**Kick-off: camera-guided robotic lawn mower**

Owners of small gardens want a mower that works unattended, without a boundary wire to bury. We already assemble 18 V garden tools, with leak and electrical test on the line, and this machine should suit that line. Plan for 20,000 a year. It sells in the middle of the market: cost matters, but not at the expense of safety or a wet-weather return.

What it must do:
- Keep up to 500 m² cut, finishing a full pass within a day.
- Cut 180 mm wide, at 20 to 60 mm height, set by hand from above in steps of 10 mm or finer.
- Run 2 hours on an 18 V battery.
- Climb a 30% grass slope.
- Notice obstacles ahead and beside it, and notice rain.
- Be started and locked at the machine, without a phone.

What it must fit:
- Our existing charging station: a slotted tongue 92 mm wide, with contacts on its flanks centred 82 mm above the ground. It supplies 21 V at 1.5 A.
- Garden gaps and the station's roof: at most 700 mm long, 420 mm wide and 310 mm high.
- One person's arm: at most 10 kg.

What it must survive:
- Sun, rain, wet clippings and a garden hose; IP45 for the electrics.
- Being snatched up by one hand, 170 N.
- A 200 N thump on the stop control.
- 3 N m on the height control, forced against its end.

Safety follows IEC 60335-2-107. The cutter must stand still within 2 seconds of a stop command, a lift or a tilt, even if the controller has failed. Feet and fingers must be kept from the blades.

The battery must be replaceable with a screwdriver. Processes, suppliers and layout are open.

## Design

**What the lawn asks**

I start with slope and energy. I aim for 8.5 kg, inside the 10 kg limit. On a 30% slope gravity pulls back with 8.5 × 9.81 × 0.287 = 24 N. With 0.15 for rolling in grass I add 12 N, so the wheels must push 36 N. A run of 2 h from 18 V × 3.5 Ah = 63 Wh leaves an average of 31 W for everything; cells of 2.5 Ah would leave only 22 W.

Two driven wheels and two casters let the machine turn on the spot without a steering gear. I could drive the front wheels, but weight moves to the rear on a climb, where grip is needed. So the driven wheels go behind, the casters 350 mm ahead, and the cutter between them.

**Cutting 180 mm without a heavy blade**

A steel bar 180 × 40 × 2 mm weighs about 113 g and holds 13 J at 2,800 rpm. One small swinging blade, 36 × 18 × 0.6 mm, weighs 2.6 g and moves at 21 m/s at its centre: 0.6 J, and it folds back when it hits something. I take three, on a Ø150 disc of PA6-GF30. Each pulls on its shoulder screw with 0.0026 × 0.0725 × 293² = 16 N. They are hardened 420 stainless, stamped and ground.

A 50 W brushless motor drives the disc directly: 0.17 N m × 293 rad/s = 50 W. That is its rating; the 31 W average depends on light, frequent cuts.

For the height I could raise the whole chassis, but at the 10 kg limit that lifts 98 N. Raising only the cutter lifts about 10 N. Its motor sits in a cup that hangs on a helical cam. The dial turns 288° for 40 mm, in eight steps of 5 mm, each held by a sprung ball. With 2 N of seal drag the bare torque is 12 N × 50 mm / 2π = 0.1 N m.

The cup slides on one Ø8 rod in two bushes that span 51 mm and stand 58 mm from the weight. It would jam only at a friction of 51 / (2 × 58) = 0.44, well above greased acetal on steel. A second rod in a slot only stops rotation, so the two can't fight each other.

The guard moves with the cup. Its rails reach 6 mm below the blades and its rear teeth 11 mm, so they cover the blades equally at every height, though the gap to the ground grows with the cut. At 60 mm the rails stand 54 mm up, and a hand fits under. So the guard needs bars across its open front and must stay down while the blades rise; its gaps have to be worked out, and it will drag in long grass.

**Grip and sight**

Each wheel is Ø225 and needs 36 N × 0.1125 m / 2 = 2.0 N m. A 25 W motor with a 169:1 planetary gearbox is rated at 4.5 N m and turns the wheel at 5,400 / 169 = 32 rpm, or 0.38 m/s. Gearbox and motor are 97 mm long, so both units lie on the axle line inside the tub with 48 mm between them. No belt or offset gear is needed. A 6801 bearing in each mount carries the wheel's side of the shaft.

The casters' stems are Ø8 stainless rod, bent to hold each wheel from one side. A 100 N knock from ahead at axle height is hardest on the Ø7 clip groove under the lower bush, 62 mm higher: 6,200 N mm / 34 mm³ = 184 MPa, close to the 205 MPa at which soft 304 yields. The knock is a guess and the sum leaves out the groove's notch, so a harder or thicker rod has to be worked out.

A camera in the nose, 100 mm up, would look out barely above 60 mm grass. I put it in a pod on the bonnet with the lens 246 mm up. From there the bonnet hides only the first 100 mm or so of ground ahead of the bumper. The tallest point of the machine is about 275 mm.

**Touch, lift and stop**

Switches behind the bumper would each cover one spot. Instead the whole shell floats on six rubber posts, with a magnet over one three-axis Hall sensor that tells a frontal hit from a side hit. The shell gives 10 mm rearward and 4 mm to each side. At an estimated 8 N/mm the posts absorb ½ × 8 × 10² = 0.4 J, while the moving machine holds ½ × 8.5 × 0.38² = 0.6 J. Tyres and braking must take the rest.

The dial belongs to the chassis, so the console's hole around its hub is Ø46 to let the shell move. The charging pocket hangs from the bumper and floats too; its divider finds the slot in the station's tongue.

When the nose is lifted, the caster stems drop 4 mm and the field at their Hall sensors falls from 31 to 10 mT. If only the controller heard of it, a fault there would leave the blades turning. So either sensor clears a latch below 20 mT. A tilt switch on the main board clears it too, at 30°, well beyond the 17° of a 30% slope. The stop key has a magnet at each end, and either one clears the same latch. That cuts the motor supply and shorts the phases, with no help from the controller.

**Keeping water out**

Everything electrical that can sit low and dry goes into one tub, closed by one lid above and two gasketed covers below. A Ø3 silicone cord lies in a groove 2.3 mm deep, squeezed 23%, and 20 screws hold the lid. The wheel shafts have lip seals; a rubber boot closes the gap round the sliding cup. The key board has its own sealed tray under the console, because the well above it will fill with rain and must drain. The pod's and key board's leads end in sealed plugs on the lid.

**Making 20,000 a year**

At this volume moulds pay for themselves, and moulding gives me bosses, ribs and seal grooves in one shot. A thermoformed shell would need trimming and separately fixed bosses. The skin is ASA, which stands up to sun. Tub, lid, cup and guard are PP-GF30, stiff and indifferent to wet. Drive mounts and caster mounts are PA6-GF30 for strength around their bearings and bushes. Main walls are 2.5 to 3 mm and carry draft. The tub needs a slide for each drive collar; most of the rest is arranged to open straight.

I buy motors, gearboxes, bearings, battery, vision computer, camera and radio. The disc hub is turned aluminium, and the wheel hubs are sintered stainless, moulded into the rims.

Casters, cutter and drives go into the tub first, then boards and looms. The cutter's cable has a free loop for its travel. The lid arrives with cam and detent fitted. The shell comes on complete with pod and console, then bumper, dial, disc and wheels. The lead plugs are reached through the empty wheel arches, so they go in before the wheels. The battery comes last, through a door with eight screws under the tail, and can be changed the same way.

**Check against the brief**

- Size: met, 622 × 366 × 275 mm against 700 × 420 × 310.
- Mass: 8.5 kg by estimate; to be weighed.
- Cut and height: met, 180 mm wide and 20 to 60 mm in 5 mm steps; how cleanly the blades cut behind a lowered guard is to be tested.
- Area: 0.18 m × 0.38 m/s gives about 490 m² in 2 h before overlap and turns. If half is lost, 500 m² takes two to three runs; with two charges of 3.5 Ah / 1.5 A = 2.3 h or more, three take some 11 h, which fits a day; to be tested.
- Run time: 63 Wh give 2.0 h only at the 31 W I allow, with no reserve. Guard and brakes add load, and the bay takes only 18650 cells, so the sum of all loads has still to be worked out and kept under 31 W; to be tested.
- Slope: torque met, 2.0 against 4.5 N m. Grip needs a friction of about 0.6 with my estimated weight on the rear wheels, and more once the guard drags; to be tested on wet grass.
- Station: contacts centred at 82 mm for the 92 mm tongue; docking, also in rain, to be tested. Its 21 V is the full pack's, so the charging diode keeps the pack short of 63 Wh; a transistor must replace it.
- Obstacles and rain: sensors provided; thresholds, and keeping to the lawn without a wire, to be tested. The wheels stand 183 − 180 = 3 mm outside the bumper, so a wall beside them can go unfelt; the bumper must reach further out.
- Start and lock: met in hardware, by a four-key pad.
- Handle, 170 N: the lid's lugs see about 26 MPa and the handle's plate 21, within the 70 MPa or so that PP-GF30 bears briefly; to be confirmed by a pull test.
- Stop key, 200 N: its two end bosses see about 3 MPa, or one alone about 7, but the 2.5 mm floor beneath them is to be worked out with all 200 N on one boss, then tested.
- Height dial, 3 N m: 121 N at the stop lug, about 12 MPa, while the wheel's two keys press on the dial's hub with about 9 MPa. Acetal bears some 60 and ASA 40, but the hub's 2 mm wall between its slits isn't in the sum and has to be worked out. The stop is on the wheel directly under the dial, so the cam is spared.
- Cutter stop: estimated 1.5 s; to be tested. Stop key, nose lift and tilt clear the latch even with a failed controller; false stops on rough ground are to be tested. For a lift by the tail handle the target is missed, even with a sound controller: it keeps the casters loaded, and the tilt switch opens only at 30°, when the rear wheels are some 350 × 0.5 = 175 mm up. A new lift sensor at the tail must clear the latch directly; its place and mechanism have to be worked out.
- Foot and finger access: missed while the guard rises with the blades; this and the rest of IEC 60335-2-107 are to be tested.
- Battery change: met, with a screwdriver and eight screws.
- IP45: missed at the pod, whose board has no seal toward the bonnet and an open Ø18 hole for its lead; gasket and grommet must be added. The rest, sun and wet clippings: to be tested.
- Cost: not costed.
- Leak and electrical test on our line: the tub's air port and the test plugs have still to be worked out.

The weak spots are my own choices. The central cutter leaves some 93 mm uncut along a wall, and more with a wider bumper, the price of keeping blades far from feet; whether the buyer accepts that strip is still to be asked. With the power off the shorted wheel motors only slow the mower, so it creeps on a slope. Unattended it could reach steps or a road, so each wheel motor needs a brake that grips without power; its torque, current and length have to be worked out, since both brakes must share the 48 mm between the motors with the cables.

**A hand under the guard, a mower adrift**

Guard, the tail's lift sensor and brakes are not yet changed in the model that follows, nor are the pod's seal, the bumper's reach, the charging diode and the casters' rod. All seven hold up its release.

design.py (build123d, millimetres) builds the pieces and their assembly, and ends with product, the parts list, where each made piece names the folder of its shop programs. Its other words: bodies: what moves as one, the first standing still; joins: how the copies of a body hold; joints: a tree, each at 0 in the pose drawn; stops: copies that meet at the end of a range; couples: gears, screws, belts and cables; followers: pushed along until they touch; rolls: how it runs on the floor; springs: their two ends; cables: drawn only; order: each copy with the way it comes from, and how far; show: about six seconds of the product at work; along: threaded on before the wire is fixed; bends: pressed aside as the other moves; yearly: how many are made in a year; spec: the ratings, loads, sizes and flows of such a product; drives: what moves each axis; tools: tool points with their payload; unit: two parts of one bought reducer or screw. Part 1 of 4:

FILE: design.py
"""Camera-guided robotic lawn mower, 18 V, 180 mm cut. The origin is on the ground under the rear axle; the nose points to -y."""

import math
from functools import cache

from build123d import *


# ---- Axes
WHEEL_R, WHEEL_WIDTH, TRACK = 112.5, 46, 320
CUTTER_Y, CUT_D, CUT_LOW, CUT_HIGH = -198, 180, 20, 60
CASTER_X, CASTER_Y, CASTER_R, CASTER_WIDTH, TRAIL = 93, -350, 44, 55, 23
DIAL_Y, DIAL_Z, DIAL_SWING, DIAL_STEPS, DIAL_ANGLE = -207, 242, 288, 8, 10

# ---- Mouldings and screws
WALL, THIN, DRAFT, LEAST_DRAFT, SEAM = 3, 2.5, 1, 0.6, 0.4
BIG, SMALL = 3.9, 2.9  # thread-forming screws
PILOT = {BIG: 3.1, SMALL: 2.3}
CLEAR = {BIG: 4.5, SMALL: 3.4}
BOSS = {BIG: 8, SMALL: 6}
CORNER_R, THIN_CORNER_R, ROOT_R, SHUT_OFF = WALL / 2, THIN / 2, 0.8, 5  # inside corners of walls, roots of bosses, and the lean where steel shuts on steel

# ---- Shell: for each y the crown's height, then (x, z) of deck, shoulder crease, facet, fender crease and fender edge
# The creases have no blends
SHELL_ROWS = [
    (-474, 95, (60, 95), (104, 93), (122, 84), (140, 70), (175, 40)),
    (-447, 124, (60, 124), (108, 120), (126, 111), (144, 96), (175, 66)),
    (-426, 145, (60, 144), (112, 138), (130, 128), (148, 112), (175, 84)),
    (-404, 164, (60, 163), (114, 156), (134, 144), (153, 126), (175, 101)),
    (-380, 177, (60, 177), (116, 171), (136, 159), (157, 138), (177, 115)),
    (-346, 190, (60, 190), (116, 188), (137, 173), (160, 148), (178, 126)),
    (-300, 205, (60, 205), (116, 203), (138, 184), (162, 157), (178, 135)),
    (-246, 217, (60, 216), (117, 213), (139, 193), (163, 166), (178, 145)),
    (-198, 225, (60, 224), (117, 220), (139, 199), (163, 174), (178, 150)),
    (-160, 232, (60, 231), (118, 225), (140, 205), (163, 183), (180, 150)),
    (-125, 239, (60, 238), (119, 231), (140, 216), (161, 202), (180, 158)),
    (-100, 245, (60, 244), (119, 237), (139, 228), (159, 223), (180, 194)),
    (-70, 253, (60, 252), (118, 245), (138, 242), (157, 243), (180, 221)),
    (-40, 261, (60, 260), (117, 254), (136, 252), (155, 254), (180, 236)),
    (0, 267, (60, 267), (116, 261), (135, 257), (153, 257), (180, 242)),
    (40, 263, (60, 262), (116, 255), (135, 250), (153, 249), (180, 236)),
    (80, 251, (60, 249), (116, 240), (135, 234), (154, 230), (180, 210)),
    (140, 218, (60, 214), (116, 200), (135, 189), (156, 178), (180, 146))]
# Flank at the bumper's ledge, from the nose's corner to the tail's: x, y, and how far each leans in 100 mm of height
FLANK_Z, NOSE, TAIL = 70, (0, -471, 0, 24), (0, 140, 0, -10)
FLANK = [(90, -470, -14, 24), (110, -459, -11, 22), (127, -445, -11, 15), (142, -428, -12, 10), (155, -408, -14, 7), (164, -383, -15, 4),
         (168.5, -350, -15, 0), (169, -310, -15, 0), (169, -270, -15, 0), (169, -230, -15, 0), (169, -195, -14, 0), (169, -165, -10, 0),
         (169, -140, -5, 0), (169.5, -115, -2.2, 0), (171, -85, -1.8, 0), (172, -50, -1.8, 0), (172, 0, -1.8, 0), (171, 55, -1.8, -4), (169, 116, -1.8, -10)]
SEAM_LINE = [(-475, 105), (-392, 131), (-350, 96)]  # (y, z) between shell and bumper
ARCH_R, TAIL_Z = 131, 140
TAIL_CORNER = [(160, 192), (97, 163, 150), (58, 135)]  # (x, z) at which the tail's wall ends in a land, where the arch would pare it to a knife's edge
BULGE_RISE, BULGE = 4, [(42, -431, 10), (62, -388, 150), (76, -338, 3)]

# ---- Bumper: the hem below each flank station, and the heights of the band's top and of the ledge's root
HEM_Z, HEM_NOSE, BUMPER_END = 50, (0, -489, 60, 70), -122
HEM = [(97, -481, 60, 70), (119, -469, 61, 70), (137, -451, 63, 70), (152, -430, 65, 72), (165, -407, 67, 75), (174, -381, 71, 79),
       (179, -350, 74, 83), *[(180, y, 75, 84) for _, y, _, _ in FLANK[7:]]]
BAND_LEAN, BUMPER_LUGS, BROW_GROOVE = 3, (-332, -250, -160), (72, -465, 104.7)  # y of the lugs under the seam; half length, y and z of the groove over the fascia
FASCIA = [(62, 92, -478, 112), (103, 71, -472, 82), (107, 69, -460, 80)]  # z, half width, y of its face, half width at its root
PORT = [(55, 63.5, 1), (61, 70, 2), (47, 101, 3)]  # (x, z) of the charging opening
LIP = [(HEM_Z - 1, 38, -489.5), (64, 56, -479)]  # z, half width and y of the ramp under it

# ---- Console: for each y the crown's height, (x, z) of the top's edge, and x of the seam on the shell
CONSOLE_ROWS = [(-300, 226, (60, 224), 73), (-262, 233, (67, 230), 82), (-207, 240, (75, 238), 93), (-160, 244, (80, 243), 100), (-120, 250, (83, 248), 102),
                (-86, 258, (83, 255), 99), (-55, 265, (78, 262), 91), (-24, 271, (69, 269), 81), (-4, 273, (62, 271.5), 73), (10, 273, (52, 272), 62)]
RIDGE = (0.76, 0.86, 1.5)  # foot and crest of the ridge along each side, as shares of the top's half width, and its height
RING_R, PLINTH_R, DIAL_R, DIAL_FOOT, GRIP_WIDTH, GRIP_Z = 51, 59, 33, DIAL_Z + 0.6, 13, 262
RING_PEG = (42, -5.4)  # y and end of the peg that clocks the scale ring; it carries the gate, and ends free under the console
PLATE = [(50, -146, 12), (47, -19, 5)]
PLATE_Z, PLATE_SLOPE, WELL_Z = 247, 0.11, 234  # the key plate's top at its front edge
STOP_Y, STOP_SIZE, STOP_RISE, STOP_TRAVEL = -116, (86, 36, 13), 10, 3
KEYPAD_Y, KEYPAD_SIZE, KEYPAD_PITCH = -50, (80, 32, 5), 17
RAIN_AT, RAIN_PAD, RAIN_DISH, RAIN_Z, RAIN_PIN, RAIN_PITCH = (-66, -138), (18, 20, 4), (23, 30, 4), 244, (3, 12), 8
CONSOLE_WIDTH, POD_WIDTH = 204, 157.8  # over the small flats at which the gates are clipped

# ---- Sensor pod
POD_SIDE = [(-348, 180), (-238, 180), (-307, 275), (-337, 275)]  # (y, z)
POD_FRONTS = [(-352, 78, 68.5, 264.5), (-230, 88, 73, 268)]  # y, half width low and high, top
POD_CORNER, FACE_Y, EYE_Z = 14, -322, 245
MOUTH = [(-350, 74, 66, 195, 262.5, 12), (FACE_Y + 3, 69.5, 65.5, 227, 261.5, 9)]  # y, half width low and high, bottom, top, radius
EYES = dict(receiver=-53, camera=-36, ranger=-18, lamp=18, light=36)

# ---- Drive wheel, about its own z, which points outward
RIM_R, TREAD_R, LUGS, SPOKES, SPOKE_ANGLE = 101, 106.5, 26, 3, 78
SPOKE_Z, POCKET_Z, POCKET_TIP, SPOKE_END = 20, -2, 40, 15
WHEEL_FACE, HUB_END, SHAFT_D, SHAFT_FLATS, SHAFT_END = WHEEL_WIDTH / 2, -26, 12, 10, -3  # the hub fits a 12 mm shaft with flats of 10
CLIP_R, CLIP_Z, TONGUE_WIDTH, TRIM_WELL = 24, SPOKE_Z - 9, 11.5, SPOKE_Z - 14
WHEEL_HUB = dict(flats=19, collar=15.8, low=HUB_END + 2, step=HUB_END + 5, top=SHAFT_END + WALL, play=0.06, bore=5.5, boss=26)

# ---- Fastenings of the skin: x, y and the height of the seat
POD_SCREWS = [(54, -332, 190), (50, -272, 206)]
CONSOLE_SCREWS = [(81, -215, 216), (70, -56, 240)]
BUMPER_SCREWS = [(120, -417, 121), (158.5, -299, 95.6), (160, -178, 95.6)]
PLATE_SCREWS, SPRING_X, SPRING_SEAT, STOP_FLANGE, STOP_MAGNET_X = [(42, -139), (38, -32)], 18, 255, 243, 33
KEY_BOARD, KEY_BOARD_Z, KEY_BOARD_SCREWS = (-39, 39, -126, -72), 224, [(30, -92), (-30, -92), (0, -121)]
KEY_BAY, KEY_BAY_Z, COVER_SCREWS, COVER_GRIP = (82, 73, 4, 0, -91.5), 210, [(26, -140.5), (26, -44)], 3.5
KEY_GROMMET, TAIL_Y, TAIL_SLOT, WELL_DRAINS = (18, -94), KEYPAD_Y - 10, (16, 3, 1), [(12, -143), (26, -25)]
SHELL_OPENING = [(56, -262, 10), (58, -153, 6), (80, -153, 6), (80, -79, 6), (58, -79, 6), (56, -8, 8)]
EYE_BOARD, EYE_BOARD_Y, EYE_SCREWS, EYE_PEG, POD_OPENING = (116, 22), FACE_Y + 12, (0, 51), (-46, -8), (120, 26, 4)
POSTS = [(144, -364, 122, 20), (141, -134, 140, 45), (120, 52, 158, 45)]  # x, y, seat and length of the shell's rubber posts
POST_D, BUMP_AT, BUMP_Z = 15, (0, -380), 144.5
# The posts shear with about 8 N/mm together. The shell gives STROKE rearward, until four ribs under the bonnet meet the lid, and 4 to each side
STROKE, BUMP_RIBS, BUMP_RIB_Z = 10, (20, 50), 121.5

# ---- Tub and lid; the rim rises toward the tail
FLOOR_Z, BELLY_Z, RIM_Z, RIM_SLOPE, LID_RISE, TOWER_Z = 105, 55, 149.6, 0.08, 34, 211
RIM = [(66, -424, 30), (118, -388, 40), (136, -345, 40), (136, -156, 10), (112, -128, 10), (112, 66, 24), (50, 82, 150)]
SHELF = [(100, 30, 0), (127, 36, 8), (127, 76, 24), (50, 95, 150)]
SCOOP = [(BELLY_Z - 1, 150, 68, -52), (FLOOR_Z, 126, 62, -84)]  # z, half width ahead and behind, y of its back
BILGE, BILGE_RISE = (117, 146, -267, -125), 11  # x and y between which the floor slopes up to the wall
SIDE_FLANGE, FLANGE_HOLES = (151, -340, -172), [(147, -302), (147, -180)]
LID_SCREWS = [(91, -430, 125), (135, -388, 157), (146, -330, 180), (146, -268, 180), (146, -208, 180), (146, -150, 200),
              (121, -88, 180), (121, -48, 180), (42, 89, 270)]  # x, y and the direction to the wall
NOSE_SCREW, NOSE_BOSS = (31, -431), 9.5  # the lid's short screws between the bonnet's ribs, and the depth of their bosses, under which the charging housing floats
FLANGE, FLANGE_THICK, CORD_D, CORD_AT = 6, 4.5, 3, 1.5
DOOR, DOOR_SCREWS = (158, 69, 12, 0, 29.5), [(18, 3), (-18, 3), (66, 3), (-61, -5), (18, 56.5), (-18, 56.5), (66, 56.5), (-66, 56.5)]
PANEL, PANEL_SCREWS = (106, 66, 6, 0, -329), [(46, -355), (46, -303)]
COVER_THICK, COVER_SINK, GASKET, SQUEEZED = 3.5, 1.5, 1, 0.8
FOAM, FOAM_SQUEEZED, FOAM_FRAME = 2, 1.4, (1.3, 4.4)  # the covers' gaskets lie so far round their bays
RIB_PITCH, RIB_STARTS, RIB_HEIGHT = 28.5, (0, 0, 22, 14), 5
BATTERY, BATTERY_BAY, BAY_TOP = (101.6, 23.6, 72), (102, 24, 4, 0, 37), 134
RADIO_BAY, RADIO_TOP, RADIO_X, RADIO_SCREWS = (72, 40, 5, 0, -329), 122, -8, (21, -21)
COIL_PAD = (104, 34, 4, 0, -385)
GROMMET_AT, VENT_AT, GROMMET_HOLE, TWIN_PITCH, VENT_THREAD = (70, -404), (110, -285), 14, 5, 12
LID_SOCKET, LID_PLUG, POD_LEAD_AT = (80, -52), (10, 16, 16), (0, -290)  # the plug's foot over the seat, its height and the reach of its nose
MAIN_BOARD, MAIN_AT, MAIN_SCREWS = (180, 96), (0, -94, 118), [(68, -42), (68, 20)]
VISION_AT, VISION_SCREWS = (0, -272, 116), [(31, -16), (31, 16)]
HALL_BOARD, HALL_Z, HALL_REACH, HALL_PEG = (-17, 23, 14), 143, 17, 9
HANDLE_SCREW, HANDLE_Z, HANDLE_GRIP = (65, 104), 157, [(55, 99.5, 4), (42, 118.5, 16)]
HANDLE = [(79, 96, 3), (58, 123, 5)]
DOCK, DOCK_Z, DOCK_ROOF = [(70, -474, 0), (70, -427, 0), (48, -416, 0)], (61, 104.9), (-440, 95)  # the roof falls from that y to that z, to pass under the tub
DOCK_SCREW, DOCK_EAR = (79, -445), 13
DOCK_TAB, DOCK_CHEEK = (18, 7), (-441, -454, 3.8)  # width and end radius of the bumper's tabs; y at which their cheeks begin and end to rise, and by how much
DOCK_GUSSET = (86.8, -446.5, -470, 17)  # under each tab's outer cheek: x, y of its toe and of its heel, and its depth there
CONTACT_X, CONTACT_Z = 30, 82
BOARD, BAY_LEAD_X, RADIO_LEAD_X = 1.6, 40, 29
# The main board's sockets: x and y on the board, and the kind
SOCKETS = dict(battery=(8, 41, "power"), left=(-50, 41, "motor"), right=(50, 41, "motor"), keys=(-16, 41, "data"), cutter=(45, -41, "cutter"), charge=(83, -2, "power"),
               vision=(12, -41, "data"), lift_right=(-6, -41, "sensor"), bump=(-30, -41, "bus"), lift_left=(-48, -41, "sensor"))
SOCKET_SIZES = dict(power=(11.8, 8.5, 13), cutter=(31.6, 8.5, 13), motor=(22.4, 5.8, 10), data=(18, 4.5, 8), bus=(10, 4.5, 8), sensor=(8, 4.5, 8))

# ---- Drive unit
COLLAR_X, COLLAR_BORE, MOUNT, MOUNT_PITCH, GEARBOX_PCD = 120, 48, (58, 58, 7), 46, 35
BEARING_SEAT, BEARING_Z = 20.98, (2.2, 7.2)  # N7 for a 6801 bearing
SEAL_D, SEAL_Z, ANVIL_BORE = 18, (8.8, 12.2), 16  # the seat of a 12 x 18 x 3 shaft seal, and the way through its shoulder for the anvil
GEARBOX_D, GEARBOX_LENGTH, MOTOR_D, MOTOR_LENGTH, TIE_R, RATIO = 42, 45, 36, 52, 14.5, 169

# ---- Cutter; heights of disc, guard and cup from the blades' underside, those of cam and detent from the ground
BLADE, BLADE_PIVOT, BLADES, BLADE_HOLE, BLADE_BEVEL = (36, 18, 0.6), 66, 3, 5.7, 20
DISC_R, DISC_Z, DISC_CONE, DISC_CROWN, PIN_R = 75, 0.9, (45, 28), 10, 19.5
GUARD, GUARD_FRONT = [(116, -130, 0), (116, 48, 70), (66, 108, 60)], [(36, -96, 40), (72, -76, 20), (130, -63, 0), (130, 130, 0)]
GUARD_RAIL, GUARD_TOP, GUARD_HOLES, GUARD_TEETH, GUARD_SCREW_R = -6, 24, [(112, -57), (112, -33), (112, 0), (109.5, 33)], [(0, 105, 0), (30, 105, 0), (61, 101, -18)], 34
CUP_R, CUP_FLOOR, CUP_TOP, ROD_X, ROD_D, ROD_FOOT, FOLLOWER_SCREW = 42, 28, 134, 58, 8, 96, (10, 46)
LUG_Z, SLOT_LENGTH = (CUP_TOP - 44, CUP_TOP + 5), 22  # the bushes span 51 and stand 58 from the weight: the greased slide would lock only at a friction of 0.44
LUG_WEB = [(37, 15), (ROD_X - 2, 5.5)]  # each of the two webs that brace the bushes' lug runs from the cup's wall to the lug's side
LUG_KNEE = (47, 11)  # from that x, outside the cup's seal, the webs' feet run down the lug by so much
SLEEVE_R, LIP_R, MOTOR_SEAL_R, OVERTRAVEL = 46.5, 40.7, 24.75, 1
BUSH_D, BUSH_FLANGE, BUSH_OVERSIZE, BUSH_BORE = 10, 1, 0.09, 8.22  # flanged bush 8 x 10 x 6, free; pressed in, its bore is 8.14
CUT_MOTOR_D, CUT_MOTOR_LENGTH, CUT_MOTOR_PCD, CUT_SHAFT, CUT_FLAT, HUB_TOP = 57, 46, 38, 8, 3.5, 27
SLEEVE_TOP, CAM_R, CAM_FLOOR, CAM_SHAFT, CAM_TOP, FINGER_R, DETENT_R, DETENT_Z = 122, 26, 143, 12, 228, 4, 15, 216
DETENT_SEAT, NOTCH_D, LUG_HALF, DIAL_KEYS = 201.5, 4.6, 12, (2.4, 21.4)
CAM_STEM, CAM_SHOULDER, CAM_GUIDE, CAM_PLAY = (8.7, 8), TOWER_Z - WALL - 0.2, 178, 0.3  # radii of the cam's stem at its floor and shoulder; it runs in a sleeve of the lid down to CAM_GUIDE
CAM_LEAD = (CUT_HIGH - CUT_LOW) * 360 / DIAL_SWING

# ---- Caster
STEM_D, STEM_BEND, STEM_OUT, STEM_ARM_Z, STEM_TOP, AXLE_END, CASTER_DROP = 8, 10, 40, 94.5, 136, -25, 4
CASTER_PLATE, CASTER_SCREW, CASTER_ANGLE, BUSH_Z, BEARING_X = (57, 90, 25), 31, 5, (107, 129), 21
CLIP_GROOVE, CLIP_THICK, GROOVE_WIDTH, AXLE_PLAY = 7, 0.9, 0.95, 0.3  # DIN 6799 size 7
CIRCLIP_GROOVE, CIRCLIP_THICK = 7.6, 0.8  # DIN 471 size 8


# ---------------------------------------------------------------- Shapes that many pieces use
def tan(degrees):
    return math.tan(math.radians(degrees))


def polar(r, degrees):
    return r * math.cos(math.radians(degrees)), r * math.sin(math.radians(degrees))


def both(half):
    """A right half, listed counter-clockwise, with its mirror image."""
    return [*half, *[(-x, *rest) for x, *rest in reversed(half) if x]]


def oblong(width, length, r, x=0, y=0):
    return [(x + i * width / 2, y + j * length / 2, r) for i, j in ((1, -1), (1, 1), (-1, 1), (-1, -1))]


def outline(corners, grow=0.0):
    """The wire round counter-clockwise corners (x, y, radius), grown outward."""
    spots, runs = [Vector(*c[:2]) for c in corners], []
    for k, corner in enumerate(corners):
        a, b = (spots[k] - spots[k - 1]).normalized(), (spots[(k + 1) % len(spots)] - spots[k]).normalized()
        turn = math.atan2(a.cross(b).Z, a.dot(b))
        tip = spots[k] + Vector(a.Y + b.Y, -a.X - b.X) * (grow / (1 + a.dot(b)))
        r = max(corner[2] + math.copysign(1, turn) * grow, 0.3) if corner[2:] and corner[2] else 0
        reach = r * abs(math.tan(turn / 2))
        runs.append((tip - a * reach, tip + (b - a).normalized() * (r / math.cos(turn / 2) - r), tip + b * reach) if r else (tip,))
    edges = []
    for run, following in zip(runs, runs[1:] + runs[:1]):
        edges += [Edge.make_three_point_arc(*run)] if run[1:] else []
        edges.append(Edge.make_line(run[-1], following[0]))
    return Wire(edges)


def profile(corners, grow=0.0):
    return Face(outline(corners, grow))


def stack(*levels):
    """A ruled solid through outlines, each given as (z or plane, corners, grow)."""
    return Solid.make_loft([(at if isinstance(at, Plane) else Plane.XY.offset(at)) * outline(*rest) for at, *rest in levels], ruled=True)


def drafted(corners, root, end, grow=0.0, draft=DRAFT):
    """A prism that has the outline's size at z = end and widens toward z = root."""
    return stack((root, corners, grow + abs(end - root) * tan(draft)), (end, corners, grow))


def post(x, y, root, end, d, draft=DRAFT):
    """A round boss or pin of diameter d at z = end, which widens toward z = root."""
    at = Plane((x, y, end), x_dir=(1, 0, 0), z_dir=(0, 0, math.copysign(1, root - end)))
    length = abs(root - end)
    return Solid.make_cone(d / 2, d / 2 + length * tan(draft), length, at) if draft else Solid.make_cylinder(d / 2, length, at)


def hole(x, y, mouth, floor, d, lead=0.5):
    """A cored hole with a lead-in at its mouth; a deep one has draft beyond its first 5 mm."""
    way, depth, r = math.copysign(1, floor - mouth), abs(floor - mouth), d / 2
    deep = [(r, 5), (r - (depth - 5) * tan(LEAST_DRAFT), depth)] if depth > 7.5 else [(r, depth)]
    points = [(0, -0.2), (r + lead, -0.2), (r + lead, 0), (r, lead), *deep, (0, depth)]
    return turned([(u, mouth + way * v) for u, v in points]).translate((x, y, 0))


def turned(points):
    """A solid of revolution about z through (r, z) or (r, z, radius)."""
    return Solid.revolve(Plane.XZ * profile(points), 360, Axis.Z)


def bush_bore(low, high):
    """A bore with a lead-in and a straight seat at each end; its two core pins meet half way."""
    r = BUSH_D / 2
    return turned([(0, low - 1), (r + 0.4, low - 1), (r + 0.4, low), (r, low + 0.4), (r, low + 5), (r - 0.25, (low + high) / 2), (r, high - 5), (r, high - 0.4), (r + 0.4, high), (r + 0.4, high + 1), (0, high + 1)])


def sector(r0, r1, middle, half, z0, z1):
    """A piece of a ring, half degrees to each side of its middle."""
    return Solid.revolve(Plane.XZ * profile([(r0, z0), (r1, z0), (r1, z1), (r0, z1)]), 2 * half, Axis.Z).rotate(Axis.Z, middle - half)


def flatted(d, flats, z0, z1, sides=(1, -1), draft=0):
    """A shaft or its socket, with flats at that distance from the axis; with draft it widens toward z0."""
    return post(0, 0, z0, z1, d, draft).cut(*[drafted(oblong(d, 2 * d, 0, side * (flats + d / 2)), z0 - 1, z1 + 1, tan(draft), -draft) for side in sides])


def take(*solids):
    """Cuts solids from the part that is being built."""
    add(list(solids), mode=Mode.SUBTRACT)


def sharp_edges(shape, hollow, least=55):
    """The inside corners (hollow) or the outside edges of a shape at which its faces turn by more than so many degrees."""
    normals, found = {}, []
    for face in shape.faces():
        for edge in face.edges():
            normal = face.normal_at(edge @ 0.5)
            if edge in normals and normal.get_angle(normals[edge]) > least and (normals[edge].cross(normal).dot(edge % 0.5) > 0) == hollow:
                found.append(edge)
            normals[edge] = normal
    return ShapeList(found)


def rounded(shape, r, where=lambda edge: True, hollow=False, least=55):
    """A body with a radius on its sharp outside edges, or in its inside corners."""
    return shape.solid().fillet(r, sharp_edges(shape, hollow, least).filter_by(where))


def across(points, half=400, grow=0.0):
    """A side view (y, z), drawn across the machine."""
    return Solid.extrude(Plane.YZ.offset(-half) * profile(points, grow), (2 * half, 0, 0))


def beside(width):
    """All that lies to the right and to the left of a width."""
    return [Solid.make_box(100, 800, 300).translate((x, -600, 0)) for x in (width / 2, -width / 2 - 100)]


def rib(a, b, root, end, thick=1.6):
    """A drafted rib between two points of the plan."""
    middle, run = (Vector(*a) + Vector(*b)) / 2, Vector(*b) - Vector(*a)
    return drafted(oblong(run.length, thick, 0), root, end, draft=0.7).rotate(Axis.Z, math.degrees(math.atan2(run.Y, run.X))).translate(middle)


def pairs(places):
    return [(side * x, *rest) for x, *rest in places for side in (1, -1)]


def front(y):
    """The plane at y whose own x and y are the machine's x and z."""
    return Plane.XZ.offset(-y)


def fair(rows, step):
    """Rows at even steps of their first number, on curves that pass through the given ones and never overshoot."""
    flat = [[v for item in row for v in (item if isinstance(item, tuple) else (item,))] for row in rows]
    rates = [[(v - u) / (b[0] - a[0]) for u, v in zip(a, b)] for a, b in zip(flat, flat[1:])]
    slopes = [rates[0], *([2 * p * q / (p + q) if p * q > 0 else 0 for p, q in zip(a, b)] for a, b in zip(rates, rates[1:])), rates[-1]]
    count, out = round((flat[-1][0] - flat[0][0]) / step), []
    for i in range(count + 1):
        at = flat[0][0] + (flat[-1][0] - flat[0][0]) * i / count
        k = max(j for j in range(len(flat) - 1) if flat[j][0] <= at)
        h = flat[k + 1][0] - flat[k][0]
        t = (at - flat[k][0]) / h
        out.append([(1 + 2 * t) * (1 - t) ** 2 * a + t * (1 - t) ** 2 * h * p + t * t * (3 - 2 * t) * b + t * t * (t - 1) * h * q
                    for a, b, p, q in zip(flat[k], flat[k + 1], slopes[k], slopes[k + 1])])
    return out


def sunk(sections, depth):
    """Sections (y, [(x, z) from the crown outward]) moved inward, square to the surface that they span."""
    out = []
    for k, (y, points) in enumerate(sections):
        (y0, before), (y1, after) = sections[max(k - 1, 0)], sections[min(k + 1, len(sections) - 1)]
        spots, moved = [Vector(*p) for p in [(-points[1][0], points[1][1]), *points]], []
        for i, point in enumerate(points):
            a = (spots[i + 1] - spots[i]).normalized()
            b = (spots[i + 2] - spots[i + 1]).normalized() if i + 1 < len(points) else a
            inward = Vector(a.Y + b.Y, -a.X - b.X) / (1 + a.dot(b))
            rise = (Vector(*after[i]) - Vector(*before[i])).dot(inward.normalized()) / (y1 - y0)
            moved.append(Vector(*point) + inward * depth * math.hypot(1, rise))
        out.append((y, [(p.X, y, p.Y) for p in moved]))
    return out


def curve(points, parameters):
    return Edge.make_spline([Vector(p) for p in points], parameters=list(parameters))


def height(body, x, y):
    """The top of a body over a point of the plan."""
    return max(point.Z for point, _ in body.find_intersection_points(Axis((x, y, 0), (0, 0, 1))))


# ---------------------------------------------------------------- The skin; depth is measured in from its outside
@cache
def deck(depth):
    """Bonnet, shoulders and fenders, wider than the flanks that trim them."""
    wires = []
    for y, (crown, flat, shoulder, facet, crease, edge) in sunk([(r[0], [(0, r[1]), *zip(r[2::2], r[3::2])]) for r in fair(SHELL_ROWS, 16)], depth):
        right = [curve([shoulder, facet, crease], (0, 1, 2)), Edge.make_line(crease, edge), Edge.make_line(edge, (190 - depth, y, 20 - depth))]
        top = curve([(-shoulder[0], *shoulder[1:]), (-flat[0], *flat[1:]), crown, flat, shoulder], range(5))
        wires.append(Wire([top, *right, Edge.make_line((190 - depth, y, 20 - depth), (depth - 190, y, 20 - depth)), *[e.mirror(Plane.YZ) for e in right[::-1]]]))
    return Solid.make_loft(wires)


def girdle(nose, side, tail, depth):
    """A closed line round the machine through points (x, y, z), moved inward."""
    spots, moved, run = [Vector(p[:2]) for p in (nose, *side, tail)], [], [0]
    for k, point in enumerate(side):
        a, b = (spots[k + 1] - spots[k]).normalized(), (spots[k + 2] - spots[k + 1]).normalized()
        moved.append(Vector(point) + Vector(-a.Y - b.Y, a.X + b.X) * (depth / (1 + a.dot(b))))
    for a, b in zip(FLANK, FLANK[1:]):
        run.append(run[-1] + math.dist(a[:2], b[:2]))
    flank = curve(moved, run)
    ends = [curve([(way * p.X, p.Y, p.Z), Vector(middle) + Vector(0, -way * depth), (-way * p.X, p.Y, p.Z)], range(3))
            for p, middle, way in ((moved[0], nose, -1), (moved[-1], tail, 1))]
    return Wire([ends[0], flank, ends[1], curve([(-p.X, p.Y, p.Z) for p in moved[::-1]], [run[-1] - t for t in run[::-1]])])


def leaned(station, z):
    x, y, dx, dy = station
    return x + dx * (z - FLANK_Z) / 100, y + dy * (z - FLANK_Z) / 100, z


def flank_line(z, depth):
    return girdle(leaned(NOSE, z), [leaned(s, z) for s in FLANK], leaned(TAIL, z), depth)


@cache
def flanks(depth):
    return Solid.make_loft([flank_line(z, depth) for z in (80 - depth, 280)], ruled=True)


@cache
def bonnet(depth):
    """The deck with the raised panel ahead of the pod."""
    start, pitch = BULGE[0][1], 29
    slope = Plane((0, start, 141), x_dir=(1, 0, 0), z_dir=(0, -tan(pitch), 1))
    corners = both([(x, (y - start) / math.cos(math.radians(pitch)), r) for x, y, r in BULGE])
    panel = stack((slope.offset(-14), corners, 14 - 1.2 * depth), (slope.offset(16), corners, -8 - 1.2 * depth))
    return deck(depth).fuse(deck(depth - BULGE_RISE) & panel)


@cache
def skin(depth):
    return (bonnet(depth) & flanks(depth)).solid()


def below_bumper_seam(lift=0.0):
    line = [(y, z + lift) for y, z in SEAM_LINE]
    return across([(-600, -50), (0, -50), (0, line[-1][1]), *line[::-1], (-600, line[0][1])], 300)


def below_seam(lift=0.0):
    """All that lies under the shell's lower edge: the bumper's seam, the wheel arch and the tail."""
    (y0, z0), peak, (y2, z2) = SEAM_LINE
    r = ARCH_R + lift
    start, end = polar(r, 168), polar(r, math.degrees(math.asin((TAIL_Z + lift - WHEEL_R) / r)))
    with BuildPart() as under:
        with BuildSketch(Plane.YZ):
            with BuildLine():
                Polyline((end[0], TAIL_Z + lift), (300, TAIL_Z + lift), (300, -50), (-600, -50), (-600, z0 + lift), (y0, z0 + lift), (peak[0], peak[1] + lift),
                         (y2, z2 + lift), (start[0] - 2, z2 + lift), (start[0], start[1] + WHEEL_R))
                ThreePointArc((start[0], start[1] + WHEEL_R), (0, WHEEL_R + r), (end[0], TAIL_Z + lift))
            make_face()
        extrude(amount=300, both=True)
        corners = both([(280, 100), (280, TAIL_CORNER[0][1]), *TAIL_CORNER])
        add(stack(*[(front(y), corners, lift) for y in (100, 280)]))
    return under.part


def lip_ramp(depth):
    (z0, w0, y0), (z1, w1, y1) = LIP
    return stack(*[(z, both([(w + 9 + depth, y - 12 + depth), (w + depth / 2, y + 1.25 * depth)]), 0) for z, w, y in ((z0, w0, y0), (z1, w1, y1))],
                 (z1 + 7, both([(w1 + 14 + depth, y1 - 8 + depth), (w1 + 5 + depth / 2, y1 + 3 + 1.25 * depth)]), 0))


@cache
def skirt(depth):
    """The bumper's body: band, ledge and wall, with the fascia round the charging opening."""
    drop, tail = 0.6 * depth, (0, 150)
    lines = [girdle((*HEM_NOSE[:2], HEM_Z - depth), [(x, y, HEM_Z - depth) for x, y, *_ in HEM], (*tail, HEM_Z - depth), depth),
             girdle((*HEM_NOSE[:2], HEM_NOSE[2] - drop), [(x, y, z - drop) for x, y, z, _ in HEM], (*tail, HEM[-1][2] - drop), depth + BAND_LEAN),
             girdle(leaned(NOSE, HEM_NOSE[3] - drop), [leaned(s, h[3] - drop) for s, h in zip(FLANK, HEM)], leaned(TAIL, HEM[-1][3] - drop), depth),
             flank_line(140 + depth, depth)]
    levels = [(z - depth * (k > 0), both([(w, y), (root, y + 16), (root, -440)]), -depth) for k, (z, w, y, root) in enumerate(FASCIA)]
    fascia = stack((HEM_Z - depth, levels[0][1], 0.3 - depth), *levels)
    end = across([(BUMPER_END - depth + 1, 0), (300, 0), (300, 200), (BUMPER_END - depth - 3, 200)])
    return Solid.make_loft(lines, ruled=True).cut(end).fuse(fascia).cut(lip_ramp(depth)).solid()


@cache
def hump(depth):
    """The console's body, which reaches down into the shell."""
    rows = [(y, crown, edge, (x, height(deck(0), x, y) + 2.5), RIDGE[2] if y < KEYPAD_Y else 0.2) for y, crown, edge, x in CONSOLE_ROWS]
    sections = [(y, [(0, crown), *[(share * x1, crown - (crown - z1) * share ** 3 + lift) for share, lift in ((RIDGE[0] / 2, 0), (RIDGE[0], 0), (RIDGE[1], rise))],
                     (x1, z1), ((x1 + x2) / 2 + (z1 - z2) / 12, (z1 + z2) / 2 + (z1 - z2) / 10), (x2, z2), (x2 + 1.5, z2 - 14)])
                for y, crown, x1, z1, x2, z2, rise in fair(rows, 10)]
    wires = []
    for y, (crown, flat, root, crest, edge, slope, seam, foot) in sunk(sections, depth):
        right = [Edge.make_line(root, crest), Edge.make_line(crest, edge), curve([edge, slope, seam], range(3)), Edge.make_line(seam, (foot[0], y, foot[2] - depth))]
        top = curve([(-root[0], *root[1:]), (-flat[0], *flat[1:]), crown, flat, root], range(5))
        wires.append(Wire([top, *right, Edge.make_line(right[-1] @ 1, (-foot[0], y, foot[2] - depth)), *[e.mirror(Plane.YZ) for e in right[::-1]]]))
    end = CONSOLE_ROWS[-1][0] - depth
    return Solid.make_loft(wires).cut(across([(end + 1, 240), (60, 240), (60, 290), (end - 4, 290)]))


@cache
def hood(depth):
    """The pod's body."""
    views = [(front(y), both([(low, 170, 0), (high, top, POD_CORNER)]), -depth) for y, low, high, top in POD_FRONTS]
    return (stack(*views) & across(POD_SIDE, grow=-depth)).solid()


def mouth_line(k):
    _, low, high, bottom, top, r = MOUTH[k]
    return both([(low, bottom, r / 2), (high, top, r)])


def plate_plane(lift=0.0):
    return Plane((0, 0, PLATE_Z - PLATE_SLOPE * PLATE[0][1] + lift), x_dir=(1, 0, 0), z_dir=(0, -PLATE_SLOPE, 1))


def plate_z(y):
    return PLATE_Z + PLATE_SLOPE * (y - PLATE[0][1])


def over_plate(lift=0.0):
    """All that lies above the key plate's top."""
    return across([(-200, plate_z(-200) + lift), (50, plate_z(50) + lift), (50, 320), (-200, 320)])


def pad(x, y, seat, grow=0.0):
    """The cup in the shell in which a boss of pod or console sits."""
    return post(x, y, seat + 30, seat - grow, 11 + 2 * grow, 2)


# ---------------------------------------------------------------- The chassis' bodies
def rim_z(y):
    return RIM_Z + RIM_SLOPE * y


def layer(low, high):
    """What lies between two planes parallel to the tub's rim."""
    return across([(y, rim_z(y) + lift) for y, lift in ((-520, low), (200, low), (200, high), (-520, high))])


def rim_band(low, high, outer, inner=None):
    band = drafted(both(RIM), 90, 200, outer, 0)
    return (band if inner is None else band.cut(drafted(both(RIM), 80, 210, inner, 0))) & layer(low, high)


def ear(x, y, toward, r, spread, reach, low, high):
    """A lug on the rim, whose root lies in the direction toward."""
    shape = [(-r, -r, r - 0.5), (reach, -r - spread), (reach, r + spread), (-r, r, r - 0.5)]
    return drafted(shape, 90, 200, draft=0).rotate(Axis.Z, toward).translate((x, y, 0)) & layer(low, high)


def lid_screws():
    return [(side * x, y, 90 + side * (toward - 90)) for x, y, toward in LID_SCREWS for side in (1, -1)]


def lug_reach(x, y):
    """From a lug's centre into the rim's flange."""
    return outline(both(RIM)).distance_to((x, y, 0))


def nose_ear(x, y, low, high):
    """A short lug, which the bonnet clears at the end of its stroke."""
    return ear(x, y, 90, 5.5, 4, lug_reach(x, y), low, high)


@cache
def hull(depth):
    """The tub's body: a shallow pan over casters and cutter, and a deep belly behind."""
    bottom = BELLY_Z + depth
    whole = stack((bottom, both(RIM), -7 - 0.4 * depth), (bottom + 4 - 0.6 * depth, both(RIM), -3 - depth), (170 + depth, both(RIM), -depth))
    under = across([(-520, 0), (-45, 0), (-45, BELLY_Z - 5), (-124, FLOOR_Z), (-520, FLOOR_Z)], grow=depth)
    scoop = stack(*[(z + depth * k, both([(ahead, -160, 0), (behind, y, 30)]), depth * (1.2 - 0.6 * k)) for k, (z, ahead, behind, y) in enumerate(SCOOP)])
    x0, x1, y0, y1 = BILGE
    bilges = [stack(*[(z + 1.1 * depth, oblong(x1 + 5 - x, y1 - y0 + 2 * depth - inset, 0, side * (x1 + 5 + x) / 2, (y0 + y1) / 2), 0)
                      for z, x, inset in ((FLOOR_Z - 1, x0 - (x1 - x0) / BILGE_RISE, 0), (FLOOR_Z + BILGE_RISE, x1, 1))]) for side in (1, -1)]
    return whole.cut(under, scoop, *bilges).solid()


def door_shape(root, end, grow):
    x, y = DOOR_SCREWS[3]
    return drafted(oblong(*DOOR), root, end, grow).fuse(post(x, y, root, end, 16 + 2 * grow))


def tub_pockets(grow):
    """The recesses in the tub's underside: door, battery bay, front panel, radio bay, the rebates of their gaskets, and the casters' towers."""
    deep = COVER_THICK + grow
    bays = [drafted(oblong(*BATTERY_BAY), BELLY_Z, BAY_TOP + grow, grow), drafted(oblong(*RADIO_BAY), FLOOR_Z, RADIO_TOP + grow, grow),
            *[post(side * CASTER_X, CASTER_Y, FLOOR_Z - 1, HALL_Z - WALL + grow, 21.4 + 2 * grow) for side in (1, -1)]]
    return [door_shape(BELLY_Z - 1, BELLY_Z + deep, 0.3 + grow), drafted(oblong(*PANEL), FLOOR_Z - 1, FLOOR_Z + deep, 0.3 + grow),
            *[drafted(oblong(*bay), z + 1, z + deep + FOAM_SQUEEZED, FOAM_FRAME[1] + 0.2 + grow) for bay, z in ((BATTERY_BAY, BELLY_Z), (RADIO_BAY, FLOOR_Z))],
            *[rounded(bay, CORNER_R, lambda e: e.center().Z > FLOOR_Z + 1) for bay in bays]]


def axle(side):
    """Turns a shape's z onto the rear axle, outward on that side, with z = 0 in the machine's middle."""
    return Pos(0, 0, WHEEL_R) * Rot(0, 90 * side, 0)


def mount_holes():
    return [(x, y) for x, y, _ in oblong(MOUNT_PITCH, MOUNT_PITCH, 0)]


@cache
def dome(depth):
    """The lid's body, with the tower over the cutter."""
    nose = RIM[0][1]
    roof = across([(nose - 30, 60), (120, 60), (120, rim_z(120) + LID_RISE), (nose + 34, rim_z(nose + 34) + LID_RISE, 20), (nose - 30, rim_z(nose) - 3)], grow=-depth)
    tower = drafted(oblong(142, 112, 33, 0, CUTTER_Y + 4), 150, TOWER_Z - depth, -depth, 3)
    body = (drafted(both(RIM), 100 - depth, 200, -5.5 - depth, 2.5) & roof).fuse(tower)
    return rounded(rounded(body, CORNER_R + WALL - depth, lambda e: e.center().Z > 110), CORNER_R + depth, hollow=True)


def wheel_pockets(grow):
    """The three hollows between a wheel's spokes."""
    x, y = polar(RIM_R + 9, 360 / SPOKES / 2 - math.degrees(math.asin(SPOKE_END / RIM_R)) * 0.8)
    shape = [(POCKET_TIP, 0, 8), (x, -y, 0), (150, -y, 0), (150, y, 0), (x, y, 0)]
    one = stack((POCKET_Z - grow, shape, grow - 6), (WHEEL_FACE + 1, shape, grow + 1))
    return [one.rotate(Axis.Z, (k + 0.5) * 360 / SPOKES) for k in range(SPOKES)]


def barrel():
    """The rim's outside, with the ridge that keys the tread: (r, z)."""
    return [(RIM_R, 1 - WHEEL_FACE), (RIM_R + 0.4, -1.5), (RIM_R + 2.4, -1.2), (RIM_R + 2.4, 1.2), (RIM_R + 0.4, 1.5), (RIM_R, WHEEL_FACE - 1)]


def over_dock():
    """All that lies above the charging housing's roof."""
    (knee, end), high, back = DOCK_ROOF, DOCK_Z[1], DOCK[2][1]
    return across([(-540, high), (knee, high), (back, end), (back + 60, end), (back + 60, 200), (-540, 200)])


def dock_room(depth):
    """The charging housing's body; its mouth leans back with the bumper."""
    (half, mouth), (_, corner), (back, end) = [c[:2] for c in DOCK]
    (low, high), (knee, roof) = DOCK_Z, DOCK_ROOF
    if not depth:
        return drafted(both(DOCK), high, low, -0.7).cut(across([(mouth - 9, low - 9), (mouth - 1, low - 9), (mouth + 20, high + 9), (mouth - 9, high + 9)]), over_dock())
    views = []
    for y, w, pinch in ((mouth - 6, half, 0), (knee, half - 0.8, 0.7), (corner - 1, half - 1, 0.9), (end - depth, back - 0.5, 1.1)):
        bottom, top = low + depth + pinch - 0.4, high - depth - pinch + 0.4 - (high - roof) * max(y - knee, 0) / (end - knee)
        views.append((front(y), oblong(2 * (w - depth - 0.7), top - bottom, 2, 0, (bottom + top) / 2), 0))
    return stack(*views)


# ---------------------------------------------------------------- Pieces of the skin
def make_shell():
    """Bonnet and fenders in one moulding, with bosses for the bumper and the rubber posts."""
    seats = pairs(POD_SCREWS + CONSOLE_SCREWS)
    posts = [(x, y, z + length) for x, y, z, length in pairs(POSTS)]
    bump = (*BUMP_AT, rim_z(BUMP_AT[1]) + LID_RISE + 3)
    bosses = [*[post(x, y, 280, z, 10, 0.6) for x, y, z in posts], *[post(x, y, 170, z, BOSS[SMALL] + 0.4, LEAST_DRAFT) for x, y, z in pairs(BUMPER_SCREWS)]]
    with BuildPart() as room:
        add(skin(WALL))
        take(*[pad(*seat, WALL) for seat in seats], *bosses, post(*bump[:2], 280, bump[2], 13.6, LEAST_DRAFT))
        fillet(sharp_edges(room.part, False, 35).filter_by(lambda e: e.length < 70 and any(math.dist(tuple(e.center())[:2], at[:2]) < 12 for at in [*seats[2:], *posts, bump])), ROOT_R)
        take(*[rib((x, -455), (x, RIM[0][1] + 2 - STROKE), 145, BUMP_RIB_Z, 1.8) for x, in pairs([(x,) for x in BUMP_RIBS])])
    with BuildPart() as shell:
        add(skin(0))
        take(room.part)
        take(below_seam().cut(*bosses[:8]))
        take(*[pad(*seat) for seat in seats], *[post(x, y, z + 1, z - 5, CLEAR[BIG], 0) for x, y, z in seats])
        take(drafted(both(SHELL_OPENING), 200, 290, draft=0), post(*POD_LEAD_AT, 190, 230, 18, 0))
        take(*[hole(x, y, z, height(skin(WALL), x, y) - 2.5, 5) for x, y, z in posts],
             *[hole(x, y, z, min(z + 23, height(skin(WALL), x, y)), PILOT[SMALL]) for x, y, z in pairs(BUMPER_SCREWS)],
             hole(*bump, bump[2] + 5, 10.1), hole(*bump, height(skin(WALL), *BUMP_AT) - 0.5, 9))
    return shell.part


def port_way():
    return stack((front(-500), both(PORT), 0.7), (front(-450), both(PORT), -0.2))


def bumper_gap():
    """Between the two short walls that close the bumper's ends; their edges lean, since the core shuts on the cavity there."""
    return drafted(oblong(304, 40, 0, 0, BUMPER_END), 40, 100, draft=SHUT_OFF - 1)


def dock_tabs(low, high, grow):
    """Drafted prisms of the two tabs in the bumper's nose from which the charging housing hangs."""
    return [drafted(oblong(DOCK_TAB[0] + 2 * grow, 30 + 2 * grow, DOCK_TAB[1], x, y - 10), high, low) for x, y in pairs([DOCK_SCREW])]


def over_cheeks(half):
    """All that lies over the sloping cheeks of the tabs, which pass under the tub's lugs."""
    (toe, crest, rise), floor = DOCK_CHEEK, DOCK_Z[1] + WALL
    return across([(toe, floor), (toe + 6, floor), (toe + 6, floor + 11), (crest, floor + 11), (crest, floor + rise)], half)


def dock_gussets():
    """They brace the tabs against the nose's wall, beside the housing's ears."""
    (x, toe, heel, depth), tab = DOCK_GUSSET, DOCK_Z[1]
    slope = across([(heel, tab + 2), (heel, tab - depth), (toe, tab), (toe, tab + 2)])
    return [rib((side * x, toe), (side * x, heel), tab + 2, tab - depth - 1) & slope for side in (1, -1)]


def make_bumper():
    """The dark skirt round nose and sides, screwed under the shell. It is open for the station's tongue, and carries the charging housing on two channel-shaped tabs."""
    tab, (half, groove_y, groove_z) = DOCK_Z[1], BROW_GROOVE
    floor, width, crest = tab + WALL, DOCK_TAB[0], DOCK_CHEEK[1]
    with BuildPart() as room:
        add(skirt(WALL))
        fillet(sharp_edges(room.part, False).filter_by(lambda e: e.center().Y > BUMPER_END - 8 and HEM_Z < e.center().Z < 135), CORNER_R)
        for k, (x, y, z) in enumerate(pairs(BUMPER_SCREWS)):
            outward = math.degrees(math.atan2(-0.85 * (k < 2), math.copysign(1, x)))
            take((Pos(x, y) * Rot(0, 0, outward) * drafted(oblong(36, 18, 2, 12.5 if k > 1 else 9), z - 20, z + 20, draft=0)).cut(below_bumper_seam(-SEAM - WALL)))
        fillet(sharp_edges(room.part, False).filter_by(lambda e: abs(e.center().X) > 110 and 90 < e.center().Z < 135), THIN_CORNER_R)
        take(*[post(x, y, z + 8, z - WALL, 11) for x, y, z in pairs(BUMPER_SCREWS[:1])], *dock_tabs(tab, tab + 12, 0))
        fillet(sharp_edges(room.part, False).filter_by(lambda e: abs(abs(e.center().X) - DOCK_SCREW[0]) < width / 2 + 1 and e.center().Y < crest and tab - 0.1 < e.center().Z < tab + 11), CORNER_R)
        take(*dock_gussets())
        take(*[drafted(oblong(14, 8, 0.5, x, y), 100, SEAM_LINE[-1][1] - 4) for x, y in pairs([(167.5, y) for y in BUMPER_LUGS])])
    with BuildPart() as bumper:
        add(skirt(0))
        take(room.part)
        add(below_bumper_seam(-SEAM), mode=Mode.INTERSECT)
        take(port_way(), bumper_gap(), *[post(x, y, z + 8, z, 7.4) for x, y, z in pairs(BUMPER_SCREWS[:1])])
        take(*[rounded(drafted(oblong(width - 2 * WALL, 18, 2, x, y), tab + 14, floor), ROOT_R, lambda e: e.center().Z < floor + 1) for x, y in pairs([DOCK_SCREW])])
        take(over_cheeks(DOCK_SCREW[0] + width / 2 + 1))
        take(across([(groove_y - 3, groove_z + 0.8), (groove_y, groove_z - 0.8), (groove_y + 1.5, groove_z - 0.4), (groove_y + 2.5, groove_z + 3)], half)
             & drafted(oblong(2 * half - 2, 20, 0, 0, groove_y), groove_z + 4, groove_z - 2, draft=10))
        take(*[post(x, y, z + 1, z - WALL - 1, CLEAR[SMALL], 0) for x, y, z in pairs(BUMPER_SCREWS)], *[post(x, y, tab - 1, tab + 4, CLEAR[BIG], 0) for x, y in pairs([DOCK_SCREW])])
    return bumper.part


def key_well(grow, flare):
    """The well in which the key plate lies; above the plate its sides flare."""
    well = stack((WELL_Z - grow, both(PLATE), grow + 0.4), (plate_plane(), plate_outline(), grow + 1), (plate_plane(16), plate_outline(), grow + 1 + flare))
    return rounded(well, THIN_CORNER_R + grow, lambda e: e.center().Z < WELL_Z + 1)


def console_hollows(grow):
    """What is sunk into the console's top: the key plate's well, the scale ring's seat and the rain sensor's dish."""
    return [key_well(grow, 10 + 0.3 * grow), post(0, DIAL_Y, 260, DIAL_Z - 2 - grow, 2 * (RING_R + 0.3 + grow)), drafted(oblong(*RAIN_DISH, RAIN_AT[0], RAIN_AT[1] - 3), 256, RAIN_Z - grow, grow / 2, 20)]


def plate_outline():
    return both([(x, y * math.hypot(1, PLATE_SLOPE), r) for x, y, r in PLATE])


def plinth(depth):
    return post(0, DIAL_Y, 226 - depth, DIAL_Z - 0.1 - depth, 2 * PLINTH_R - depth, 22) & drafted(oblong(200, 70, 0, 0, DIAL_Y - 28 - depth), 200, 260, draft=0)


def console_body(depth):
    return hump(depth).fuse(plinth(depth)).solid()


def rain_pins():
    return [(RAIN_AT[0], RAIN_AT[1] + side * RAIN_PITCH / 2) for side in (1, -1)]

def make_console():
    """The lighter hump behind the pod, which carries dial, keys and rain sensor. Over the key board the well's floor has only blind holes and the slot for the keypad's tail."""
    top, floor, well = KEY_BOARD_Z + BOARD, WELL_Z - THIN, console_hollows(THIN)[0]
    with BuildPart() as room:
        add(console_body(THIN))
        take(key_well(THIN, 0.5))
        fillet(sharp_edges(room.part, False).filter_by(lambda e: abs(e.center().X) < 60 and -152 < e.center().Y < -5 and e.center().Z > 242), THIN_CORNER_R)
        take(*console_hollows(THIN))
    with BuildPart() as console:
        add(console_body(0))
        take(room.part)
        take(deck(-0.3), hood(-SEAM), *beside(CONSOLE_WIDTH))
        add([post(x, y, z + 26, z, BOSS[BIG]) & hump(THIN / 2) for x, y, z in pairs(CONSOLE_SCREWS)])
        add([well & hump(THIN / 2), well.cut(over_plate(-WALL))])
        take(*console_hollows(0))
        add([post(x, y, floor + 1, top, BOSS[SMALL]) for x, y in KEY_BOARD_SCREWS])
        add([*[post(x, y, WELL_Z - 1, WELL_Z + 3, BOSS[SMALL]) for x, y in KEY_BOARD_SCREWS], *[post(x, y, WELL_Z - 1, WELL_Z + 6.5, BOSS[SMALL]) for x, y in pairs(COVER_SCREWS)]])
        add([post(x, y, WELL_Z - 1, 248, 9) for x, y in pairs([(SPRING_X, STOP_Y)])])
        fillet(sharp_edges(console.part, True).filter_by(lambda e: (e.is_closed and e.length < 40) or (abs(e.center().X) > 60 and e.center().Y > -70 and e.center().Z < 263)), ROOT_R)
        take(*[hole(x, y, 248, WELL_Z, 5.4) for x, y in pairs([(SPRING_X, STOP_Y)])],
             *[hole(x, y, z, height(hump(THIN), x, y) - 0.5, PILOT[BIG]) for x, y, z in pairs(CONSOLE_SCREWS)],
             *[hole(x, y, top, top + 9, PILOT[SMALL]) for x, y in KEY_BOARD_SCREWS], *[hole(x, y, floor, floor + 7, PILOT[SMALL]) for x, y in pairs(COVER_SCREWS)],
             *[post(x, y, WELL_Z + 1, floor - 1, CLEAR[SMALL], 0) for x, y in pairs(PLATE_SCREWS)], *[post(x, y, RAIN_Z + 1, RAIN_Z - 4, 6.3, 0) for x, y in rain_pins()],
             post(0, DIAL_Y, 250, 230, 26 + 2 * STROKE, 0), post(0, DIAL_Y + RING_PEG[0], 245, 235, 3.2, 0), drafted(oblong(*TAIL_SLOT, 0, TAIL_Y), floor - 1, WELL_Z + 1, draft=0))
        take(*[post(x, y, WELL_Z + 1, floor - 1, 5, 0) for x, y in pairs(WELL_DRAINS)])  # the well drains at both ends, outside the key board's cover
    return console.part


def make_key_cover():
    """The tray that seals the key board under the well's floor: a lip locates its gasket, and four feet set the squeeze"""
    floor, bay = WELL_Z - THIN, oblong(*KEY_BAY)
    seat, low = floor - FOAM_SQUEEZED, floor - COVER_GRIP
    with BuildPart() as cover:
        add([drafted(bay, low + 1, KEY_BAY_Z, THIN - 0.35), drafted(bay, seat, low, FOAM_FRAME[1] + 0.6, 0)])
        fillet(sharp_edges(cover.part, True), THIN_CORNER_R)
        fillet(cover.edges().group_by(Axis.Z)[0], THIN_CORNER_R + THIN)
        add(drafted(bay, low + 1, floor - 0.2, FOAM_FRAME[0] - 0.2, 0))
        for x, y in pairs(COVER_SCREWS):
            add([drafted(oblong(10, 14, 4.5, x, y + math.copysign(2, KEY_BAY[4] - y)), seat, low, draft=0), post(x, y, low + 1, floor, 7, 0)])
        take(rounded(drafted(bay, floor + 2, KEY_BAY_Z + WALL, -0.35), THIN_CORNER_R, lambda e: e.center().Z < low), *[post(x, y, low - 1, floor + 1, CLEAR[SMALL], 0) for x, y in pairs(COVER_SCREWS)],
             *[post(x, y, KEY_BAY_Z - 1, KEY_BAY_Z + 4, GROMMET_HOLE, 0) for x, y in pairs([KEY_GROMMET])])
    return cover.part


def mouth(grow=0.0):
    return stack(*[(front(MOUTH[k][0] + k * grow), mouth_line(k), grow) for k in (0, 1)])


def pod_opening():
    return stack(*[(front(FACE_Y + dy), oblong(*POD_OPENING, 0, EYE_Z - 0.5), grow) for dy, grow in ((2, 0.05), (7, 0))])


def pod_room(depth):
    (y0, _, _, z0, _, _), (y1, _, _, z1, _, _) = MOUTH
    return hood(depth) & across([(y0, 150), (-200, 150), (-200, 290), (y1 + 0.8, 290), (y1, z1), (y0, z0)], grow=-depth - 0.3)


def make_pod_hood():
    """The sensor pod: a brow and a ramp round the sunken face."""
    with BuildPart() as pod:
        add(hood(0))
        fillet([e for e in pod.edges() if e.center().Z > 185 and e.center().Y > -320 and abs((e % 0.5).Y) < 0.9], 6)
        take(rounded(pod_room(THIN), THIN_CORNER_R, lambda e: e.center().Z > 186))
        take(bonnet(-0.3), *beside(POD_WIDTH))
        add([post(x, y, z + 34, z, BOSS[BIG]) & pod_room(1) for x, y, z in pairs(POD_SCREWS)])
        fillet(sharp_edges(pod.part, True).filter_by(lambda e: e.length > 20), ROOT_R)
        take(mouth(), pod_opening())
        take(*[hole(x, y, z, height(pod_room(THIN), x, y) - 0.5, PILOT[BIG]) for x, y, z in pairs(POD_SCREWS)])
    return pod.part


def face_outline():
    return [(x, z - EYE_Z, r) for x, z, r in mouth_line(1)]


def make_pod_face():
    """The black plate with five apertures; its z points forward, and the sensor board is screwed behind it."""
    back = FACE_Y - EYE_BOARD_Y
    with BuildPart() as face:
        with BuildSketch():
            add(profile(face_outline(), -0.3))
            with Locations((EYES["receiver"], -2)):
                RectangleRounded(8, 8, 1, mode=Mode.SUBTRACT)
            with Locations((EYES["ranger"], 0)):
                RectangleRounded(15, 9, 1, mode=Mode.SUBTRACT)
            with Locations((EYES["camera"], 1), (EYES["light"], 1)):
                Circle(5.5, mode=Mode.SUBTRACT)
        extrude(amount=-2)
        take(post(EYES["lamp"], 0, 0.1, -2.1, 10.4, 35))
        add([post(x, 0, -1, back, BOSS[SMALL]) for x in EYE_SCREWS] + [post(*EYE_PEG, -1, back, 3)])
        take(*[hole(x, 0, back, -2, PILOT[SMALL]) for x in EYE_SCREWS])
    return face.part


def make_pod_gasket():
    """Foam tape, adhesive on both sides, that holds the face in the hood and hugs each of the five modules"""
    with BuildPart() as gasket:
        with BuildSketch():
            add(profile(face_outline(), -0.3))
            for corners in (oblong(6.4, 6.4, 0.5, EYES["receiver"], -2), oblong(13.8, 7.8, 0.5, EYES["ranger"])):
                add(profile(corners), mode=Mode.SUBTRACT)
            for x, y, d in ((EYES["camera"], 1, 10), (EYES["light"], 1, 10), (EYES["lamp"], 0, 9), (*EYE_PEG, 3.5), *[(x, 0, BOSS[SMALL] + 0.6) for x in EYE_SCREWS]):
                with Locations((x, y)):
                    Circle(d / 2, mode=Mode.SUBTRACT)
        extrude(amount=GASKET)
    return gasket.part


def stop_outline(root, end, grow, draft=DRAFT):
    return drafted(oblong(*STOP_SIZE, 0, STOP_Y), root, end, grow, draft)


def tail_duct(grow):
    """The duct under the key plate through which the keypad's tail goes down dry."""
    return drafted(oblong(*TAIL_SLOT, 0, TAIL_Y), 262, WELL_Z + FOAM_SQUEEZED, grow, LEAST_DRAFT)


def make_key_plate():
    """The sloping plate that holds the keypad and guides the stop key, which stands in a dish."""
    dish = oblong(*STOP_SIZE, 0, STOP_Y * math.hypot(1, PLATE_SLOPE))
    with BuildPart() as plate:
        add(drafted(both(PLATE), 235, 270, draft=0) & over_plate(-THIN))
        add([stop_outline(255, STOP_FLANGE, 2.4), tail_duct(2.4), *[post(x, y, plate_z(y), WELL_Z, BOSS[SMALL]) for x, y in pairs(PLATE_SCREWS)]])
        fillet(sharp_edges(plate.part, True).filter_by(lambda e: e.center().Z < plate_z(e.center().Y)), ROOT_R)
        take(over_plate(), stop_outline(260, STOP_FLANGE - 1, 0.3, 0.6), stack((plate_plane(-1.5), dish, -0.5), (plate_plane(0.1), dish, 6)),
             drafted(oblong(*KEYPAD_SIZE, 0, KEYPAD_Y), 270, 240, 0.2, 0) & over_plate(-0.6), tail_duct(0))
        take(*[hole(x, y, WELL_Z, min(plate_z(y) - THIN, WELL_Z + 22), PILOT[SMALL]) for x, y in pairs(PLATE_SCREWS)])
    return plate.part


def make_stop_key():
    """The red key: a flange stops it under the plate, two pins guide it, and a boss at each end carries a magnet and ends the stroke."""
    pins, magnets, low = pairs([(SPRING_X, STOP_Y)]), pairs([(STOP_MAGNET_X, STOP_Y)]), WELL_Z + STOP_TRAVEL
    with BuildPart() as key:
        add(stop_outline(STOP_FLANGE - 2, 270, -0.5))
        take(over_plate(STOP_RISE))
        fillet(key.faces().sort_by(Axis.Z)[-1].edges(), 2.5)
        add(stop_outline(STOP_FLANGE - 2, STOP_FLANGE, 2.2))
        take(rounded(stop_outline(230, 270, -0.5 - THIN).cut(over_plate(STOP_RISE - THIN)), THIN_CORNER_R, lambda e: e.center().Z > STOP_FLANGE))
        add([*[post(x, y, plate_z(y) + STOP_RISE - 1.5, SPRING_SEAT, 13) for x, y in pins], *[post(x, y, SPRING_SEAT + 1, low + 1, 4.6, LEAST_DRAFT) for x, y in pins],
             *[post(x, y, plate_z(y) + STOP_RISE - 1.5, low, 9.5) for x, y in magnets]])
        fillet(sharp_edges(key.part, True).filter_by(lambda e: e.center().Z > SPRING_SEAT + 0.1 and e.is_closed), ROOT_R)
        take(*[hole(x, y, low, low + 3.2, 6.2) for x, y in magnets])
        take(*[post(x, y, low, SPRING_SEAT + 1, 4.2) for x, y in magnets], *[post(x, y, low, SPRING_SEAT - 1, 1.8, LEAST_DRAFT) for x, y in pins])
    return key.part


def make_rain_pad():
    """Holds the rain sensor's two pins, which a drop bridges; its bosses reach through the console."""
    pins = [(0, side * RAIN_PITCH / 2) for side in (1, -1)]
    with BuildPart() as pad:
        add(drafted(oblong(*RAIN_PAD), 0, THIN))
        chamfer(pad.faces().sort_by(Axis.Z)[-1].edges(), 0.8)
        add([post(x, y, 1, -THIN, 6) for x, y in pins])
        take(*[hole(x, y, THIN, -THIN - 0.1, RAIN_PIN[0] - 0.08, 0.3) for x, y in pins])
    return pad.part
